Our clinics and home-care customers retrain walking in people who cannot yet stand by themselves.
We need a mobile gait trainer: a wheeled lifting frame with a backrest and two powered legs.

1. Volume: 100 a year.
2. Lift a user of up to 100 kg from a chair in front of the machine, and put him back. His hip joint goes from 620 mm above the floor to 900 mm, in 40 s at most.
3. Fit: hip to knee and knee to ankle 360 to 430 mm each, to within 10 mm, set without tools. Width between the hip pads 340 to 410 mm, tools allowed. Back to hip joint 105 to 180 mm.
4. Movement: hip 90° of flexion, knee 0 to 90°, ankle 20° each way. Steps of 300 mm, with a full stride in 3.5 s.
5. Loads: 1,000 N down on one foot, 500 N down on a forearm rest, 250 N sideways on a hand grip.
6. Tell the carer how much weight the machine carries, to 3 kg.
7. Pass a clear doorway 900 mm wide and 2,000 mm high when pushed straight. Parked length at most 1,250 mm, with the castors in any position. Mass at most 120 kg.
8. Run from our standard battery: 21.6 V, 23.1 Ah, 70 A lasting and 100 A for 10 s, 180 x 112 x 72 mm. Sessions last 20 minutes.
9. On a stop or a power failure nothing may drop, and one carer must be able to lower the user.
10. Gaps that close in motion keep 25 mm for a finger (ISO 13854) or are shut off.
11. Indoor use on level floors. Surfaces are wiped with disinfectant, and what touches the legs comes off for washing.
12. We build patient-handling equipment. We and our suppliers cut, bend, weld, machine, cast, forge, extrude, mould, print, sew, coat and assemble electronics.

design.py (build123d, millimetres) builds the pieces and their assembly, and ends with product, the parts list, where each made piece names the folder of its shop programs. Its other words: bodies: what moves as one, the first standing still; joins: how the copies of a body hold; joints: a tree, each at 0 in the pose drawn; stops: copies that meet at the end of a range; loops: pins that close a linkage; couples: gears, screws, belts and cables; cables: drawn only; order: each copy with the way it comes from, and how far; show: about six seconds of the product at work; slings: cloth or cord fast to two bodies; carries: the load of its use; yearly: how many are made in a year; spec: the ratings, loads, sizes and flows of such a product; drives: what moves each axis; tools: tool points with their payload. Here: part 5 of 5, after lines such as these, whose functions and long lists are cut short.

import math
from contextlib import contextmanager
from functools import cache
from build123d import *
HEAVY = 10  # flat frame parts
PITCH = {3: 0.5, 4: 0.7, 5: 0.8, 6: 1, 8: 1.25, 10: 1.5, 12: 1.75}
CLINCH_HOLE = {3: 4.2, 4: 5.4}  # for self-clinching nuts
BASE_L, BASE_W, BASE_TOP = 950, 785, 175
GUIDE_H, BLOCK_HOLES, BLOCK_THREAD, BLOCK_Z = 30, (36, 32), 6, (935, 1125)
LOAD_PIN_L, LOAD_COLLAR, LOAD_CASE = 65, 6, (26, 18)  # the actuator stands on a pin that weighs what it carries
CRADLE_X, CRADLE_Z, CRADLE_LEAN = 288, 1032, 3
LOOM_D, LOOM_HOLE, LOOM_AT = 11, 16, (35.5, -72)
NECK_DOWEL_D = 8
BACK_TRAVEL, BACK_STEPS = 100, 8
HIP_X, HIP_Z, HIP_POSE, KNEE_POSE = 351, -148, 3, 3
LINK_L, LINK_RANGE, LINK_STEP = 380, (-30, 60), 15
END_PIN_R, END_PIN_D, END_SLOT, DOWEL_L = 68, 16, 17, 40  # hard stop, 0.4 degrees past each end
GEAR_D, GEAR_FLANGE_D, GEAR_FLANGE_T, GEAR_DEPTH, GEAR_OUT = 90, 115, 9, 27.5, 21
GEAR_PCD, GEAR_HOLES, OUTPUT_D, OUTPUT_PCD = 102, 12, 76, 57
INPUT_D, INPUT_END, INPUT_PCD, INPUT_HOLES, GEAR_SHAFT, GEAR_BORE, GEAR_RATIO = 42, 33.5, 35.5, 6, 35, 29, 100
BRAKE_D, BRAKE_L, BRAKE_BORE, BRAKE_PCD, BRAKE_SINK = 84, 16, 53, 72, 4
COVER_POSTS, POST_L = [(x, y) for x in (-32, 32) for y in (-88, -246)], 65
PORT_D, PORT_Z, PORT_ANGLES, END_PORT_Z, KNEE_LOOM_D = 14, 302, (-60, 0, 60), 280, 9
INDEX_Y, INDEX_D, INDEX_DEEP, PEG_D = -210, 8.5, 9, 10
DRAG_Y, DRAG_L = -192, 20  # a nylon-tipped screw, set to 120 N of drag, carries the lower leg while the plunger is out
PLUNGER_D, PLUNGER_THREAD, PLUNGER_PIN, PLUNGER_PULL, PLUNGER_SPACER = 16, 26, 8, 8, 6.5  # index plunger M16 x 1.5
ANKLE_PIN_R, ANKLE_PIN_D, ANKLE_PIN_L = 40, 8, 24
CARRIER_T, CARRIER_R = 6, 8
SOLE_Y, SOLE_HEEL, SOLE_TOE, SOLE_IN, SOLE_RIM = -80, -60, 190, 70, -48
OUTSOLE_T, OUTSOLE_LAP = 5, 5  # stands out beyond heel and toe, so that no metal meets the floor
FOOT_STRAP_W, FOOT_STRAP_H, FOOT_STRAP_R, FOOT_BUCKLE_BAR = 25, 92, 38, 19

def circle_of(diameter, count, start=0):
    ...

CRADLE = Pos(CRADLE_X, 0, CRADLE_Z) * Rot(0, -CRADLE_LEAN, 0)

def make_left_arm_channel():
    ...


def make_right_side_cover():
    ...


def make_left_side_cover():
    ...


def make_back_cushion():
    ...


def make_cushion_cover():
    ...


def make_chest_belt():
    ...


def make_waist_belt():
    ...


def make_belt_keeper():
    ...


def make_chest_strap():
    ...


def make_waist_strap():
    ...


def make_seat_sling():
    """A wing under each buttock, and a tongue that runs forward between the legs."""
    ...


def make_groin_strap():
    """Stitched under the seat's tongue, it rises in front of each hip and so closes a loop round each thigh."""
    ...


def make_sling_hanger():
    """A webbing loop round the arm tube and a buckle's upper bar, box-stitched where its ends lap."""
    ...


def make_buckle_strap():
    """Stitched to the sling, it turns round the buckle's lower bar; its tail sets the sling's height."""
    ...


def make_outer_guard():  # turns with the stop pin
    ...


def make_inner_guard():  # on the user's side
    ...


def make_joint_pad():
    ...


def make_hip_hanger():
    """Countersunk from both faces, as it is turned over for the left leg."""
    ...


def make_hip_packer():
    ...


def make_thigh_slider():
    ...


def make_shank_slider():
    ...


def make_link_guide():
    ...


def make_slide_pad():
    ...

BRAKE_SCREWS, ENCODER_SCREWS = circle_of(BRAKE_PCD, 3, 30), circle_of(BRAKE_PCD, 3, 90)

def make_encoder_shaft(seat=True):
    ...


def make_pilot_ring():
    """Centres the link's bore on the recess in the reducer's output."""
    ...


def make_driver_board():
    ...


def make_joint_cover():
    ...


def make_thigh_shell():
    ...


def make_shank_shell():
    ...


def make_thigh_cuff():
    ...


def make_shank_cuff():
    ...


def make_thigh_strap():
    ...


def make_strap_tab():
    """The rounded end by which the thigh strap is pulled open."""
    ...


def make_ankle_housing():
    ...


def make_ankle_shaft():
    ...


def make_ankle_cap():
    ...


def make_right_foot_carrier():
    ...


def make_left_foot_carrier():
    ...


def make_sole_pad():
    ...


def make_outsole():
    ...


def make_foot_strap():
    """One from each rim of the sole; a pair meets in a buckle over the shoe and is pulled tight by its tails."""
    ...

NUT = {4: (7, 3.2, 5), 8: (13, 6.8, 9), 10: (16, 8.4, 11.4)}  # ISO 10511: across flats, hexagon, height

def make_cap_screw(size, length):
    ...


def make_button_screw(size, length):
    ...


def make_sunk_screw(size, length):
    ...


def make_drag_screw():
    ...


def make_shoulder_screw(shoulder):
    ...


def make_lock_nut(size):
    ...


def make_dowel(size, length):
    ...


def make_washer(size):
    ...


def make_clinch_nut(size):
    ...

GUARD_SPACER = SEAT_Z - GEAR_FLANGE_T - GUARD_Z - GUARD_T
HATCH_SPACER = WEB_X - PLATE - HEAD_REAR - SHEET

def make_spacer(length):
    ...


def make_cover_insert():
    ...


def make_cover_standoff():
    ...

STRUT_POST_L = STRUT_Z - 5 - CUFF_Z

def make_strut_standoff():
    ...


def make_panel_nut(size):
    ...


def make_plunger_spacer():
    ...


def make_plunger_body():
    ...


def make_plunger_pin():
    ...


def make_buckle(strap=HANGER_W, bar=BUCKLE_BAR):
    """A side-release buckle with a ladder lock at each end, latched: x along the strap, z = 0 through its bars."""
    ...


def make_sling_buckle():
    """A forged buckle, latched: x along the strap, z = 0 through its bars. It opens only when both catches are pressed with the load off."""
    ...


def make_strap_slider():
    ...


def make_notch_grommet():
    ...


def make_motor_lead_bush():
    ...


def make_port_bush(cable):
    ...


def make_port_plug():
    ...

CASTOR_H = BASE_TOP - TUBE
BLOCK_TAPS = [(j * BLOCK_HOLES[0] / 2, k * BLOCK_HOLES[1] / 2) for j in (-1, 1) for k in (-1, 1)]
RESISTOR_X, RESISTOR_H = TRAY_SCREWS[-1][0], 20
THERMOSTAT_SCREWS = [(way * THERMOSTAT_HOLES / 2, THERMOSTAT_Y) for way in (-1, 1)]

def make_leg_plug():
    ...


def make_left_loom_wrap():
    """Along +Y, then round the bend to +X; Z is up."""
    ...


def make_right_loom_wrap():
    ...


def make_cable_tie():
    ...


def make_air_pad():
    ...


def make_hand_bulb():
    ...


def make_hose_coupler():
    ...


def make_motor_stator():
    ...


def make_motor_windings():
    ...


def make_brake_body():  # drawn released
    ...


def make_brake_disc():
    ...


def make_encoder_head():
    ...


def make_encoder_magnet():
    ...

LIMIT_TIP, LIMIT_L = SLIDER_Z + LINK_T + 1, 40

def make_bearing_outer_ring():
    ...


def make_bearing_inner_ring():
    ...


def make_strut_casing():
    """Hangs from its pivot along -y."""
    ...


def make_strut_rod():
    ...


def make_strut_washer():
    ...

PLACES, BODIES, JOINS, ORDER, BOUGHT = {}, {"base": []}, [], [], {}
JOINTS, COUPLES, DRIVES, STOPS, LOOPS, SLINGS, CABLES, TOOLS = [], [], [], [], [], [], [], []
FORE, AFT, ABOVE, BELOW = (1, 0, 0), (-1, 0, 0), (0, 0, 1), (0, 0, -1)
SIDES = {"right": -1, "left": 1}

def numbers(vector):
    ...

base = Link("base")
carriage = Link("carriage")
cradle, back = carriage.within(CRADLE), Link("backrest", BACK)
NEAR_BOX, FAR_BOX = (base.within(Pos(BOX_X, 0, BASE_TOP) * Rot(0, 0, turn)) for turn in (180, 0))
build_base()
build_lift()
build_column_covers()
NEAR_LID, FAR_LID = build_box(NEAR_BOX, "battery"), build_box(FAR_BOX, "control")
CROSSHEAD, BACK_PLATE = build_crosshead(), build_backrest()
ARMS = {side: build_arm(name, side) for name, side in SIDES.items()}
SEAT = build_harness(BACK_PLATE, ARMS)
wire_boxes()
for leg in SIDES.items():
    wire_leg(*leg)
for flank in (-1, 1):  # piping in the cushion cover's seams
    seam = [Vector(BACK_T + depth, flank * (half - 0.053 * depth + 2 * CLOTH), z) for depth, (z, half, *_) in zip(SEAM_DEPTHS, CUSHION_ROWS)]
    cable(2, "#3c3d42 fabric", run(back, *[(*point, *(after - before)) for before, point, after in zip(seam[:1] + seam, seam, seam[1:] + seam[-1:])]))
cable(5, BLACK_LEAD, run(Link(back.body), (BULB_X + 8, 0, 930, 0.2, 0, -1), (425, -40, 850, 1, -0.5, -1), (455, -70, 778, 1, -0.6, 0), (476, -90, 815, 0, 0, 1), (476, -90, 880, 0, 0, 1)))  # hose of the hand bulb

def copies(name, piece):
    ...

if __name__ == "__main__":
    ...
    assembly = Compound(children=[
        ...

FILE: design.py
        *copies("Motor stator", make_motor_stator()),  # Motor stator
        *copies("Motor windings", make_motor_windings()),  # Motor windings
        *copies("Motor lead bush", make_motor_lead_bush()),  # Motor lead bush
        *copies("Guard spacer", make_spacer(GUARD_SPACER)),  # Guard spacer
        *copies("Outer guard", make_outer_guard()),  # Outer guard
        *copies("Brake body", make_brake_body()),  # Brake body
        *copies("Brake disc", make_brake_disc()),  # Brake disc
        *copies("Encoder head", make_encoder_head()),  # Encoder head
        *copies("Driver board", make_driver_board()),  # Driver board
        *copies("Joint cover", make_joint_cover()),  # Joint cover
        *copies("Cover insert", make_cover_insert()),  # Cover insert
        *copies("Cover standoff", make_cover_standoff()),  # Cover standoff
        *copies("Port plug", make_port_plug()),  # Port plug
        *copies("Port bush", make_port_bush(LOOM_D)),  # Port bush
        *copies("Knee port bush", make_port_bush(KNEE_LOOM_D)),  # Knee port bush
        *copies("Hip hanger", make_hip_hanger()),  # Hip hanger
        *copies("Encoder shaft", make_encoder_shaft()),  # Encoder shaft
        *copies("Encoder magnet", make_encoder_magnet()),  # Encoder magnet
        *copies("Pilot ring", make_pilot_ring()),  # Pilot ring
        *copies("Inner guard", make_inner_guard()),  # Inner guard
        *copies("Slide pad", make_slide_pad()),  # Slide pad
        *copies("Thigh slider", make_thigh_slider()),  # Thigh slider
        *copies("Shank slider", make_shank_slider()),  # Shank slider
        *copies("Ankle dowel", make_dowel(ANKLE_PIN_D, ANKLE_PIN_L)),  # Ankle dowel
        *copies("Ankle housing", make_ankle_housing()),  # Ankle housing
        *copies("Bearing outer ring", make_bearing_outer_ring()),  # Bearing outer ring
        *copies("Bearing inner ring", make_bearing_inner_ring()),  # Bearing inner ring
        *copies("Ankle shaft", make_ankle_shaft()),  # Ankle shaft
        *copies("Ankle cap", make_ankle_cap()),  # Ankle cap
        *copies("Right foot carrier", make_right_foot_carrier()),  # Right foot carrier
        *copies("Strut standoff", make_strut_standoff()),  # Strut standoff
        *copies("Strut washer", make_strut_washer()),  # Strut washer
        *copies("Strut casing", make_strut_casing()),  # Strut casing
        *copies("Strut rod", make_strut_rod()),  # Strut rod
        *copies("Long shoulder screw", make_shoulder_screw(30)),  # Long shoulder screw
        *copies("Short shoulder screw", make_shoulder_screw(10)),  # Short shoulder screw
        *copies("Sole pad", make_sole_pad()),  # Sole pad
        *copies("Foot strap", make_foot_strap()),  # Foot strap
        *copies("Foot buckle", make_buckle(FOOT_STRAP_W, FOOT_BUCKLE_BAR)),  # Foot buckle
        *copies("Link guide", make_link_guide()),  # Link guide
        *copies("Plunger spacer", make_plunger_spacer()),  # Plunger spacer
        *copies("Plunger body", make_plunger_body()),  # Plunger body
        *copies("Plunger pin", make_plunger_pin()),  # Plunger pin
        *copies("Drag screw", make_drag_screw()),  # Drag screw
        *copies("Thigh shell", make_thigh_shell()),  # Thigh shell
        *copies("Thigh cuff", make_thigh_cuff()),  # Thigh cuff
        *copies("Thigh strap", make_thigh_strap()),  # Thigh strap
        *copies("Strap tab", make_strap_tab()),  # Strap tab
        *copies("Shank shell", make_shank_shell()),  # Shank shell
        *copies("Shank cuff", make_shank_cuff()),  # Shank cuff
        *copies("Leg plug", make_leg_plug()),  # Leg plug
        *copies("Right side cover", make_right_side_cover()),  # Right side cover
        *copies("Notch grommet", make_notch_grommet()),  # Notch grommet
        *copies("Right loom wrap", make_right_loom_wrap()),  # Right loom wrap
        *copies("Cable tie", make_cable_tie()),  # Cable tie
        *copies("Front loop", make_sling_hanger()),  # Front loop
        *copies("Left arm channel", make_left_arm_channel()),  # Left arm channel
        *copies("Left foot carrier", make_left_foot_carrier()),  # Left foot carrier
        *copies("Left side cover", make_left_side_cover()),  # Left side cover
        *copies("Left loom wrap", make_left_loom_wrap()),  # Left loom wrap
        *copies("Back cushion", make_back_cushion()),  # Back cushion
        *copies("Cushion cover", make_cushion_cover()),  # Cushion cover
        *copies("Air pad", make_air_pad()),  # Air pad
        *copies("Hand bulb", make_hand_bulb()),  # Hand bulb
        *copies("Hose coupler", make_hose_coupler()),  # Hose coupler
        *copies("Chest belt", make_chest_belt()),  # Chest belt
        *copies("Chest strap", make_chest_strap()),  # Chest strap
        *copies("Belt keeper", make_belt_keeper()),  # Belt keeper
        *copies("Buckle", make_buckle()),  # Buckle
        *copies("Buckle strap", make_buckle_strap()),  # Buckle strap
        *copies("Waist belt", make_waist_belt()),  # Waist belt
        *copies("Waist strap", make_waist_strap()),  # Waist strap
        *copies("Seat sling", make_seat_sling()),  # Seat sling
        *copies("Groin strap", make_groin_strap()),  # Groin strap
        *copies("Sling hanger", make_sling_hanger()),  # Sling hanger
        *copies("Strap slider", make_strap_slider()),  # Strap slider
        *copies("Sling buckle", make_sling_buckle()),  # Sling buckle
        *copies("Hip packer", make_hip_packer()),  # Hip packer
        *copies("Joint pad", make_joint_pad()),  # Joint pad
        *copies("Outsole", make_outsole()),  # Outsole
        *copies("Button screw M3x5", make_button_screw(3, 5)),  # Button screw M3x5
        *copies("Button screw M4x6", make_button_screw(4, 6)),  # Button screw M4x6
        *copies("Button screw M4x8", make_button_screw(4, 8)),  # Button screw M4x8
        *copies("Button screw M4x10", make_button_screw(4, 10)),  # Button screw M4x10
        *copies("Button screw M4x20", make_button_screw(4, 20)),  # Button screw M4x20
        *copies("Button screw M5x6", make_button_screw(5, 6)),  # Button screw M5x6
        *copies("Button screw M5x10", make_button_screw(5, 10)),  # Button screw M5x10
        *copies("Button screw M5x12", make_button_screw(5, 12)),  # Button screw M5x12
        *copies("Button screw M6x16", make_button_screw(6, 16)),  # Button screw M6x16
        *copies("Cap screw M3x6", make_cap_screw(3, 6)),  # Cap screw M3x6
        *copies("Cap screw M3x8", make_cap_screw(3, 8)),  # Cap screw M3x8
        *copies("Cap screw M3x12", make_cap_screw(3, 12)),  # Cap screw M3x12
        *copies("Cap screw M3x16", make_cap_screw(3, 16)),  # Cap screw M3x16
        *copies("Cap screw M4x8", make_cap_screw(4, 8)),  # Cap screw M4x8
        *copies("Cap screw M4x16", make_cap_screw(4, 16)),  # Cap screw M4x16
        *copies("Cap screw M4x20", make_cap_screw(4, 20)),  # Cap screw M4x20
        *copies("Cap screw M4x30", make_cap_screw(4, 30)),  # Cap screw M4x30
        *copies("Cap screw M5x10", make_cap_screw(5, 10)),  # Cap screw M5x10
        *copies("Cap screw M5x16", make_cap_screw(5, 16)),  # Cap screw M5x16
        *copies("Cap screw M6x12", make_cap_screw(6, 12)),  # Cap screw M6x12
        *copies("Cap screw M6x16", make_cap_screw(6, 16)),  # Cap screw M6x16
        *copies("Cap screw M10x20", make_cap_screw(10, 20)),  # Cap screw M10x20
        *copies("Cap screw M10x25", make_cap_screw(10, 25)),  # Cap screw M10x25
        *copies("Cap screw M10x90", make_cap_screw(10, 90)),  # Cap screw M10x90
        *copies("Sunk screw M4x10", make_sunk_screw(4, 10)),  # Sunk screw M4x10
        *copies("Sunk screw M4x40", make_sunk_screw(4, 40)),  # Sunk screw M4x40
        *copies("Sunk screw M6x20", make_sunk_screw(6, 20)),  # Sunk screw M6x20
        *copies("Sunk screw M6x55", make_sunk_screw(6, 55)),  # Sunk screw M6x55
        *copies("Sunk screw M8x80", make_sunk_screw(8, 80)),  # Sunk screw M8x80
        *copies("Clinch nut M3", make_clinch_nut(3)),  # Clinch nut M3
        *copies("Clinch nut M4", make_clinch_nut(4)),  # Clinch nut M4
        *copies("Lock nut M4", make_lock_nut(4)),  # Lock nut M4
        *copies("Lock nut M8", make_lock_nut(8)),  # Lock nut M8
        *copies("Lock nut M10", make_lock_nut(10)),  # Lock nut M10
        *copies("Panel nut M8", make_panel_nut(8)),  # Panel nut M8
        *copies("Panel nut M12", make_panel_nut(12)),  # Panel nut M12
        *copies("Panel nut M16", make_panel_nut(16)),  # Panel nut M16
        *copies("Washer M4", make_washer(4)),  # Washer M4
        *copies("Washer M5", make_washer(5)),  # Washer M5
        *copies("Washer M6", make_washer(6)),  # Washer M6
    ])

# ---------------------------------------------------------------- the product

WHITE, BLACK = "#eeeeec paint", "#1b1b1d paint"

ANODISED, WEB = "#1c1c1f anodised", "#161617 fabric"
DARK, RUBBER = "#1a1a1b plastic", "black rubber"
MADE = [
    ("mild steel S235", WHITE, ["Base rail", "Cross tube", "Castor boss", "Deck plate", "Spine", "Mast foot", "Actuator lug", "Lift stop", "Slide plate", "Cheek", "Neck plate",
                                "Crosshead", "Hinge rib", "Hinge barrel", "Push handle", "Lock lever", "Grip tube", "Grip core", "Left arm channel",
                                "Right arm channel", "Arm top plate", "Cover bar"]),
    ("structural steel S355", WHITE, ["Upper arm tube", "Lower arm tube", "Knuckle", "Arm ferrule"]),
    ("mild steel S235", BLACK, ["Back flange", "Back post", "Plunger boss", "Pad plate"]),
    ("aluminium 5052-H32", WHITE, ["Column shell", "Hatch rail", "Rear panel", "Column cap", "Box wall", "Box end", "Box tray", "Box shelf", "Battery lid", "Control lid"]),
    ("steel DC01", WHITE, ["Neck cover", "Right side cover", "Left side cover"]),
    ("steel DC01", BLACK, ["Slot strip"]),
    ("alloy steel 42CrMo4", "zinc steel", ["Hinge pin"]),
    ("alloy steel 42CrMo4", "blackened steel", ["Ankle shaft"]),
    ("aluminium 7075-T6", ANODISED, ["Hip hanger", "Thigh slider", "Shank slider", "Link plate"]),
    ("aluminium 6061-T6", ANODISED, ["Link guide", "Encoder shaft", "Ankle housing", "Ankle cap", "Back bar"]),
    ("aluminium 6061-T6", "aluminium", ["Motor housing", "Rotor hub", "Pilot ring"]),
    ("aluminium 5052-H32", ANODISED, ["Right foot carrier", "Left foot carrier", "Thigh shell", "Shank shell", "Back plate", "Outer guard", "Inner guard", "Hip packer"]),
    ("phosphor bronze", "phosphor bronze", ["Hinge bush"]),
    ("acetal (POM)", DARK, ["Slide pad"]),
    ("ABS", "#f1f1ef plastic", ["Joint cover"]),
    ("PA12", DARK, ["Holster"]),
    ("foam", "#19191a foam", ["Forearm pad", "Back cushion", "Joint pad"]),
    ("rubber", RUBBER, ["Sole pad", "Outsole"]),
    ("fabric", "#8b8e97 fabric", ["Cushion cover"]),
    ("fabric", WEB, ["Chest belt", "Waist belt", "Seat sling", "Sling hanger", "Buckle strap", "Thigh cuff", "Shank cuff", "Thigh strap", "Foot strap",
                     "Chest strap", "Waist strap", "Belt keeper", "Groin strap", "Strap tab"]),
    ("FR4", "green plastic", ["Controller board", "Driver board"]),
]


def thread(male, size, start, end, pitch=None, points=((0, 0),)):
    return [{"male": male, "d": size, "pitch": pitch or PITCH[size], "from": numbers((x, y, start)), "to": numbers((x, y, end))} for x, y in points]


def bought(name, material, finish, grams, threads=None, **words):
    return {"bought": name, "material": material, "finish": finish, "grams": grams, **({"threads": threads} if threads else {}), **words}


CASTOR = "twin-wheel medical castor 100, M12 stem, 100 kg, total lock"
ACTUATOR = "electric linear actuator for hoists, 24 V 4 A, 3000 N, 10 mm/s, stroke 440, self-locking, push only, manual lowering, end switches, Hall feedback"
REDUCER = "strain wave reducer, hollow unit 25, 100 to 1, 67 N m at 2000 rpm, 108 N m on average, 157 N m peak, bore 29"
MOTOR = "frameless torque motor 85 x 13, bore 51, 1.4 N m at 18 A, 3.9 N m peak, 24 V winding"
BRAKE = "spring-applied hollow holding brake 84 x 16, bore 53, 1.5 N m, coil 18 V 8 W"
ENCODER = "dual magnetic absolute encoder kit 80, 17 bit, 5 V"
PLUNGER = "index plunger M16x1.5, pin 8, travel 8, with rest position"
STRUT = "self-centring spring strut, 262 between eyes, 52 each way, 4 N/mm, preload 80 N"  # it holds a dropped foot with 7.7 N m
STOP_BUTTON = "emergency stop button 22 mm, mushroom head 40, turn to release"
HINGE = "butt hinge 40 x 20, stainless"
BULB = "inflation bulb with release valve and hose"
BOUGHT.update({
    **{f"Lock nut M{size}": {"bought": f"ISO10511 M{size}"} for size in NUT},
    **{f"Panel nut M{size}": bought(f"panel nut M{size} x {pitch}", "brass", "nickel", grams, thread(False, size, 0, 3, pitch))
       for size, pitch, grams in ((8, 1, 2), (12, 1, 3), (16, 1, 4))},
    "Set screw": {"bought": "ISO4026 M6x10"},
    **{name: bought(f"hardened dowel pin {size} m6 x {length}, steel, ISO 8734", "hardened steel, 60 HRC", "steel", grams)
       for name, size, length, grams in (("Stop dowel", END_PIN_D, DOWEL_L, 63), ("Slider peg", PEG_D, DOWEL_L, 25), ("Ankle dowel", ANKLE_PIN_D, ANKLE_PIN_L, 9),
                                         ("Neck dowel", NECK_DOWEL_D, 2 * HEAVY, 8))},
    **{f"Clinch nut M{size}": {"bought": f"CLINCH M{size}"} for size in CLINCH_HOLE},
    "Washer M4": bought("large or penny washer ISO7093 M4, 12 x 1, zinc steel", "mild steel", "zinc steel", 0.8),
    "Washer M5": {"bought": "ISO7089 M5"},
    "Washer M6": {"bought": "ISO7089 M6"},
    "Cover insert": {"bought": "INSERT M4x8"},
    "Motor seal": {"bought": "ORING 90x1.5"},
    "Bearing outer ring": {"bought": "BEARING 6004"},
    "Bearing inner ring": {"bought": "BEARING 6004"},
    "Long shoulder screw": bought("shoulder screw ISO 7379 8 x 30, M6", "steel", "blackened steel", 19, thread(True, 6, -30, -41)),
    "Short shoulder screw": bought("shoulder screw ISO 7379 8 x 10, M6", "steel", "blackened steel", 11, thread(True, 6, -10, -21)),
    "Strut washer": bought("thick washer 6.4 x 16 x 2", "steel", "blackened steel", 3),
    "Strut standoff": bought("hexagon standoff M6 x 30, tapped through", "steel", "blackened steel", 27, thread(False, 6, 0, STRUT_POST_L)),
    "Cover standoff": bought("hexagon standoff M4 x 65, male and female", "steel", "zinc steel", 20, thread(False, 4, 0, 10) + thread(True, 4, POST_L, POST_L + 6)),
    "Thumb screw": bought("knurled thumb screw M4 x 8", "steel", "blackened steel", 11, thread(True, 4, 0, -8)),
    "Board spacer": bought("nylon spacer 3.2 x 6 x 6", "PA6", "white plastic", 0.2),
    "Guard spacer": bought(f"spacer sleeve 4.3 x 8 x {GUARD_SPACER:g}", "steel", "zinc steel", 2.2),
    "Hatch spacer": bought(f"spacer sleeve 4.3 x 8 x {HATCH_SPACER:g}", "steel", "zinc steel", 3.2),
    "Drag screw": bought("set screw with nylon tip M8 x 20, socket 4", "steel", "blackened steel", 6, thread(True, 8, DRAG_L, 2)),
    "Loom clip": bought("nylon P-clip 11 mm, 10 wide, M4, black", "PA6", DARK, 0.9),
    "Lead clip": bought("bendable steel cable clip 26 x 5.5 with an M4 eye", "steel", "zinc steel", 0.6),
    "Lead coupler": bought("M8 in-line plug and socket, 6 pins, screw-locked", "PA6", DARK, 9),
    "Load pin": bought("load measuring pin 10 x 49 with M10 end, 3 kN, 0.5%, with amplifier, 5 V, 0.5 to 4.5 V out", "stainless steel", "stainless steel", 85, thread(True, 10, -47, -LOAD_PIN_L)),
    "Eye shim": bought("shim ring 10 x 16 x 0.5, steel, DIN 988", "steel", "steel", 0.5),
    "Rod spacer": bought("spacer sleeve 10.5 x 16 x 15.5", "steel", "zinc steel", 14),
    "Plunger spacer": bought("spacer sleeve 16.5 x 24 x 6.5", "steel", "blackened steel", 12),
    "Plunger body": bought(PLUNGER, "steel", "blackened steel", 35, thread(True, PLUNGER_D, -1, -PLUNGER_THREAD, 1.5)),
    "Plunger pin": bought(PLUNGER, "steel", DARK, 35),
    "Ball lock pin": bought("ball lock pin 10 x 30, T handle, stainless, 43 kN double shear", "stainless steel 304", DARK, 41),
    "Tube plug": bought("ribbed tube plug 50 x 50", "LDPE", DARK, 16),
    "Castor stem": bought(CASTOR, "steel", "#3a3a3a plastic", 190, thread(True, 12, CASTOR_H, CASTOR_H + 22)),
    "Castor hood": bought(CASTOR, "PA6", "#d9d8d2 plastic", 260),
    "Castor wheels": bought(CASTOR, "PA6", "#b9b6ae plastic", 260),
    "Castor tyre": bought(CASTOR, "TPU", "#6f6c66 plastic", 22),
    "Brake pedal": bought(CASTOR, "PA6", "#e2442b plastic", 25),
    "Release pedal": bought(CASTOR, "PA6", "#1f9a7a plastic", 20),
    "Guide rail": bought("profile rail 20, 730 long", "steel", "steel", 1615),
    "Guide block": bought("ball guide block for profile rail 20", "steel", "steel", 300, thread(False, 5, GUIDE_H, GUIDE_H - BLOCK_THREAD, points=BLOCK_TAPS)),
    "Actuator housing": bought(ACTUATOR, "aluminium", "aluminium", 1340),
    "Actuator motor": bought(ACTUATOR, "steel", BLACK, 525),
    "Actuator rod": bought(ACTUATOR, "stainless steel", "stainless steel", 1080),
    "Wall hinge leaf": bought(HINGE, "stainless steel", WHITE, 6),
    "Lid hinge leaf": bought(HINGE, "stainless steel", WHITE, 5),
    "Battery": bought("lithium-ion pack 21.6 V 23.1 Ah, 70 A and 100 A for 10 s, in a hard case with ears, socket, protection board and thermistor", "ABS", "#27488f plastic", 2900),
    "Battery plug": bought("two-pole battery plug SB50, 120 A, contacts for 10 mm2", "PC", "#c0281e plastic", 45),
    "Contactor": bought("DC contactor 100 A, coil 24 V 2 W, with terminal boots", "PA6", DARK, 190),
    "Main fuse": bought("bolt-down fuse 80 A 32 V in its holder, with terminal boots", "PA6", DARK, 45),
    "Panel fuse": bought("blade fuse 7.5 A 32 V in a screw-down holder", "PA6", DARK, 20),
    "Brake resistor": bought("aluminium-cased brake resistor 2.2 ohm, 60 W, 600 W for 5 s", "aluminium", "aluminium", 170, thread(False, 3, RESISTOR_H, RESISTOR_H - 5, points=THERMOSTAT_SCREWS)),
    "Thermostat": bought("bimetal thermostat KSD301, opens at 80 C, reset by hand, 24 V 5 A", "bakelite", DARK, 5),
    "Stop button body": bought(STOP_BUTTON, "PA6", "#e9c21c plastic", 22, thread(True, 22, 0, -13, 1)),
    "Stop button head": bought(STOP_BUTTON, "PA6", "#c9202c plastic", 14),
    "Stop button contacts": bought("contact block on a threaded carrier, 2 NC, 24 V 3 A", "PA6", DARK, 30, thread(False, 22, 0, -11, 1)),
    "Stop guard": bought("guard collar for a 22 mm stop button", "PA6", "#e9c21c plastic", 10),
    "Key switch": bought("key switch 12 mm, 24 V 2 A", "zinc", "chrome", 18, thread(True, 12, 0, -24, 1)),
    "Power lamp": bought("LED pilot lamp 8 mm, 24 V", "brass", "chrome", 5, thread(True, 8, 0, -14, 1)),
    "Battery gauge": bought("battery gauge with LCD, snap-in, 8 to 30 V", "ABS", "#9a9da0 plastic", 35),
    "Charger socket": bought("GX16 panel socket, 3 pins, 7 A", "zinc", "nickel", 12, thread(True, 16, 0, -14, 1)),
    "Data socket": bought("GX12 panel socket, 4 pins", "zinc", "nickel", 7, thread(True, 12, 0, -14, 1)),
    "Hand control": bought("wired hand control, four keys, 5 V", "ABS", DARK, 110),
    "Leg socket": bought("M23 hybrid power socket in a surface case, 4 pins of 30 A and 4 for signals", "PA6", DARK, 38),
    "Leg plug": bought("M23 hybrid locking plug, 4 pins of 30 A and 4 for signals", "zinc", "nickel", 34),
    "Duct bush": bought("rubber cable bush 30 x 16", "rubber", RUBBER, 5),
    "Strain relief": bought("snap-in cord grip for a 4 mm lead, hole 8 x 7.3", "PA6", "#f1f1ef plastic", 0.5),
    "Notch grommet": bought("rubber grommet for a 16 mm hole, 16 x 12, 1.5 mm panel", "rubber", RUBBER, 1),
    "Motor lead bush": bought("rubber bush 8 x 5, gripping a 6.4 mm cable", "rubber", RUBBER, 0.2),
    "Port bush": bought("rubber bush 14 x 4, gripping an 11 mm cable", "rubber", RUBBER, 0.6),
    "Knee port bush": bought("white rubber bush 14 x 4, gripping a 9 mm cable", "rubber", "#f1f1ef plastic", 0.8),
    "Loom bush": bought("rubber bush 16 x 11, gripping an 11 mm cable", "rubber", RUBBER, 1.8),
    "Port plug": bought("blanking plug 14", "LDPE", "#f1f1ef plastic", 1),
    "Handle foam": bought("foam grip 25 x 40, closed end", "foam", "#19191a foam", 35),
    "Grip foam": bought("foam grip 21 x 30, closed end", "foam", "#19191a foam", 10),
    **{f"{name.title()} loom wrap": bought(f"ribbed wrap-round cable sleeve 36, cut 300 long for the {name} arm", "fabric", "#f3f3f1 fabric", 45) for name in SIDES},
    "Cable tie": bought("cable tie 4.8 x 200", "PA6", "#f3f3f1 plastic", 1, flexible=True),
    "Strap slider": bought("steel strap slider 38", "steel", "nickel", 7),
    "Air pad": bought("inflatable lumbar pad 260 x 80 x 85, two chambers", "rubber", WEB, 170),
    "Hand bulb": bought(BULB, "rubber", RUBBER, 45),
    "Hose coupler": bought(BULB, "brass", "nickel", 9),
    "Buckle": bought("side-release buckle 38, ladder lock at both ends", "acetal", DARK, 20),
    "Sling buckle": bought("forged locking harness buckle 38 to EN 361, 9 kN, two catches that cannot open under load, with a locking adjuster bar", "aluminium 7075-T6", ANODISED, 66),
    "Foot buckle": bought("side-release buckle 25, ladder lock at both ends", "acetal", DARK, 6),
    "Reducer housing": bought(REDUCER, "steel", "steel", 1428),
    "Reducer output": bought(REDUCER, "steel", "steel", 420, thread(False, 4, GEAR_OUT, GEAR_OUT - 6, points=circle_of(OUTPUT_PCD, GEAR_HOLES))),
    "Reducer input": bought(REDUCER, "steel", "steel", 200, thread(False, 3, -INPUT_END, 4.5 - INPUT_END, points=circle_of(INPUT_PCD, INPUT_HOLES))),
    "Motor stator": bought(MOTOR, "steel", "steel", 164),
    "Motor windings": bought(MOTOR, "copper", "copper", 168),
    "Motor rotor": bought(MOTOR, "steel", "nickel", 120),
    "Brake body": bought(BRAKE, "steel", "blackened steel", 300, thread(False, 3, BRAKE_L, BRAKE_L - 6, points=ENCODER_SCREWS)),
    "Brake disc": bought(BRAKE, "steel", "steel", 20),
    "Encoder head": bought("read board of a " + ENCODER, "FR4", "green plastic", 16),
    "Encoder ring": bought("pole ring of a " + ENCODER, "steel", "blackened steel", 8),
    "Encoder magnet": bought("diametric magnet 8 x 2.5", "steel", "nickel", 1),
    "Limit switch": bought("inductive switch M8 x 1, 2 mm on all metals, NPN, 10 to 30 V", "brass", "nickel", 12, thread(True, 8, LIMIT_L, 0, 1)),
    "Strut casing": bought(STRUT, "aluminium", ANODISED, 380),
    "Strut rod": bought(STRUT, "stainless steel", "stainless steel", 85),
})


def stride(right, left):
    return {f"{side} {axis}": angle for side, pose in (("right", right), ("left", left)) for axis, angle in zip(("hip", "knee", "ankle"), pose)}


WALK_LIFT, FLOOR_GAP = -62, 2  # the lift stands still in walking: hip and knee keep the standing foot on the floor
OUTSOLE_ENDS = [Vector(x, SOLE_Y - CARRIER_T - OUTSOLE_T) for x in (SOLE_HEEL - OUTSOLE_LAP, SOLE_TOE + OUTSOLE_LAP)]


def leg_pose(ahead, pitch, clear=0):
    """With the ankle so far ahead of the hip, the toes up by pitch, and the outsole so far clear of the floor."""
    drop = (CRADLE * Pos(HIP_X, 0, HIP_Z)).position.Z + WALK_LIFT - FLOOR_GAP - clear + min(end.rotate(Axis.Z, pitch).Y for end in OUTSOLE_ENDS)
    lean, bend = math.degrees(math.atan2(ahead, drop)), math.degrees(math.acos(math.hypot(ahead, drop) / (2 * LINK_L)))
    return [round(angle, 1) for angle in (lean + bend - CRADLE_LEAN - HIP_POSE, 2 * bend - KNEE_POSE, pitch - lean + bend)]


# One stride in twelve phases: seven on the floor, from heel strike to push-off, and five in the air
GAIT = [leg_pose(*phase) for phase in ((170, 12), (114, 3), (54, 0), (-8, 0), (-70, 0), (-130, -3), (-186, -12),
                                       (-232, -28, 4), (-196, -40, 18), (-60, -30, 24), (74, -12, 26), (164, 6, 16))]
STANCE = GAIT[3]
product = {
    "name": "Mobile gait rehabilitation robot",
    "yearly": 100,
    "pieces": {**{name: {"folder": name.lower().replace(" ", "_"), "material": material, "finish": finish} for material, finish, names in MADE for name in names},
               "Front loop": {"folder": "sling_hanger", "material": "fabric", "finish": WEB}, **BOUGHT},
    "bodies": BODIES,
    "joins": JOINS,
    "joints": JOINTS,
    "stops": STOPS,
    "loops": LOOPS,
    "couples": COUPLES,
    "drives": DRIVES,
    "slings": SLINGS,
    # Rails: VBUS, the battery's 21.6 V (18 to 25.2) behind its protection board, its plug, the 80 A main fuse and two contactors in series: 55 A with all drives
    #   at their rating, 86 A at their peak; PACK, from the main fuse through the 7.5 A panel fuse; KEY, from PACK through the key switch, 2 A; 12 V and 5 V,
    #   0.5 A each, and 3.3 V, 0.2 A, from the converters on each board.
    # Battery plug, main fuse, contactors, controller: red and black 10 mm2 leads to the controller's two M5 terminals. Pulling the plug isolates the pack.
    # Stop button: KEY reaches it through the brake resistor's thermostat, and each of its two NC contacts feeds one contactor's coil (2 W), so either cuts all five
    #   drives. The controller reads it and switches each coil's return, so that releasing it starts nothing, and at each start it proves that both contactors open.
    #   Button, key, coils, lamp, gauge and PACK share the grey 10-core panel loom.
    # Precharge: 15 ohms from behind the stop button fill the bus before the contactors close; a bus that stays up after a stop sounds the buzzer.
    # Brake resistor, 12 A for half a second: the controller's chopper switches it in at 26.5 V, by a 5 A slow fuse (55 W lasting) and the red 2 x 1.5 mm2 lead.
    #   Its thermostat has two grey leads.
    # Charger socket: 25.2 V 5 A, by its own lead, a 7 A fuse and a diode on the controller to PACK.
    # Lift actuator, 4 A, with its Hall feedback: the controller's H-bridge, a 6.3 A fuse and a 6-core lead.
    # Load pin (5 V), which tells the weight carried to 1.5 kg, at rest and in walking: an analogue input of the controller, by a grey 4-core lead.
    # Hand control: four inputs of the controller, by its 6-core lead and the coupler. Data socket: CAN and 5 V, by a grey 4-core lead.
    # Each leg, 25 A rated and 41 A peak: VBUS behind a 30 A blade fuse, and CAN, in one high-flex loom (4 x 2 mm2 and a screened 0.25 mm2 pair) to the leg socket
    #   and the hip's driver, and on to the knee's in 4 x 1.5 mm2 and a pair. Each core has its own 23 A pin of a 4-pin Mega-Fit; the pair has a 3-pin XH plug.
    #   The crimped contacts are drawn through the bushes and then latched into their plugs.
    # Hip and knee motors, 18 A rated and 30 A peak in the phases: the joint's own driver board, by six red 1.5 mm2 PTFE leads, each on its own 23 A pin.
    # Hip and knee brakes, 18 V 0.45 A: pulsed from VBUS by that board's own output, by the thin red lead. They fall on a stop, on a silent bus, and under 16 V.
    # Encoders (5 V, SPI) by the grey lead, and two limit switches (12 V) by the black ones: inputs of that driver board. There are no fans.
    "cables": CABLES,
    "tools": TOOLS,
    "order": ORDER,
    "carries": [{"on": [SEAT], "newtons": 1000}],
    "show": [{"move": {"lift": -240, "back lock": PLUNGER_PULL, **stride((70, 76, 0), (70, 76, 0))}, "seconds": 1.2},
             {"move": {"back depth": 0.75 * BACK_TRAVEL}, "seconds": 0.5},
             {"move": {"lift": 20, "back lock": 0, **stride(STANCE, STANCE)}, "seconds": 1.2},
             {"move": {"lift": WALK_LIFT, **stride(STANCE, GAIT[9])}, "seconds": 0.5},
             *[{"move": stride(GAIT[k % 12], GAIT[(k + 6) % 12]), "seconds": 0.25, "steady": True} for k in range(4, 16)],
             {"move": {"lift": 0, **stride((0, 0, 0), (0, 0, 0))}, "seconds": 0.6}],
    "spec": {"grams": 120000, "size": [1020, BASE_W, None], "volts": 21.6,
             "loads": [{"on": "Right foot carrier-1", "newtons": 1000, "way": list(BELOW), "at": TOOLS[0]["at"]},  # a user who stands on one foot
                       {"on": "Forearm pad-1", "newtons": 500, "way": list(BELOW)}, {"on": "Grip tube-1", "newtons": 250, "way": [0, 1, 0]}]},
}
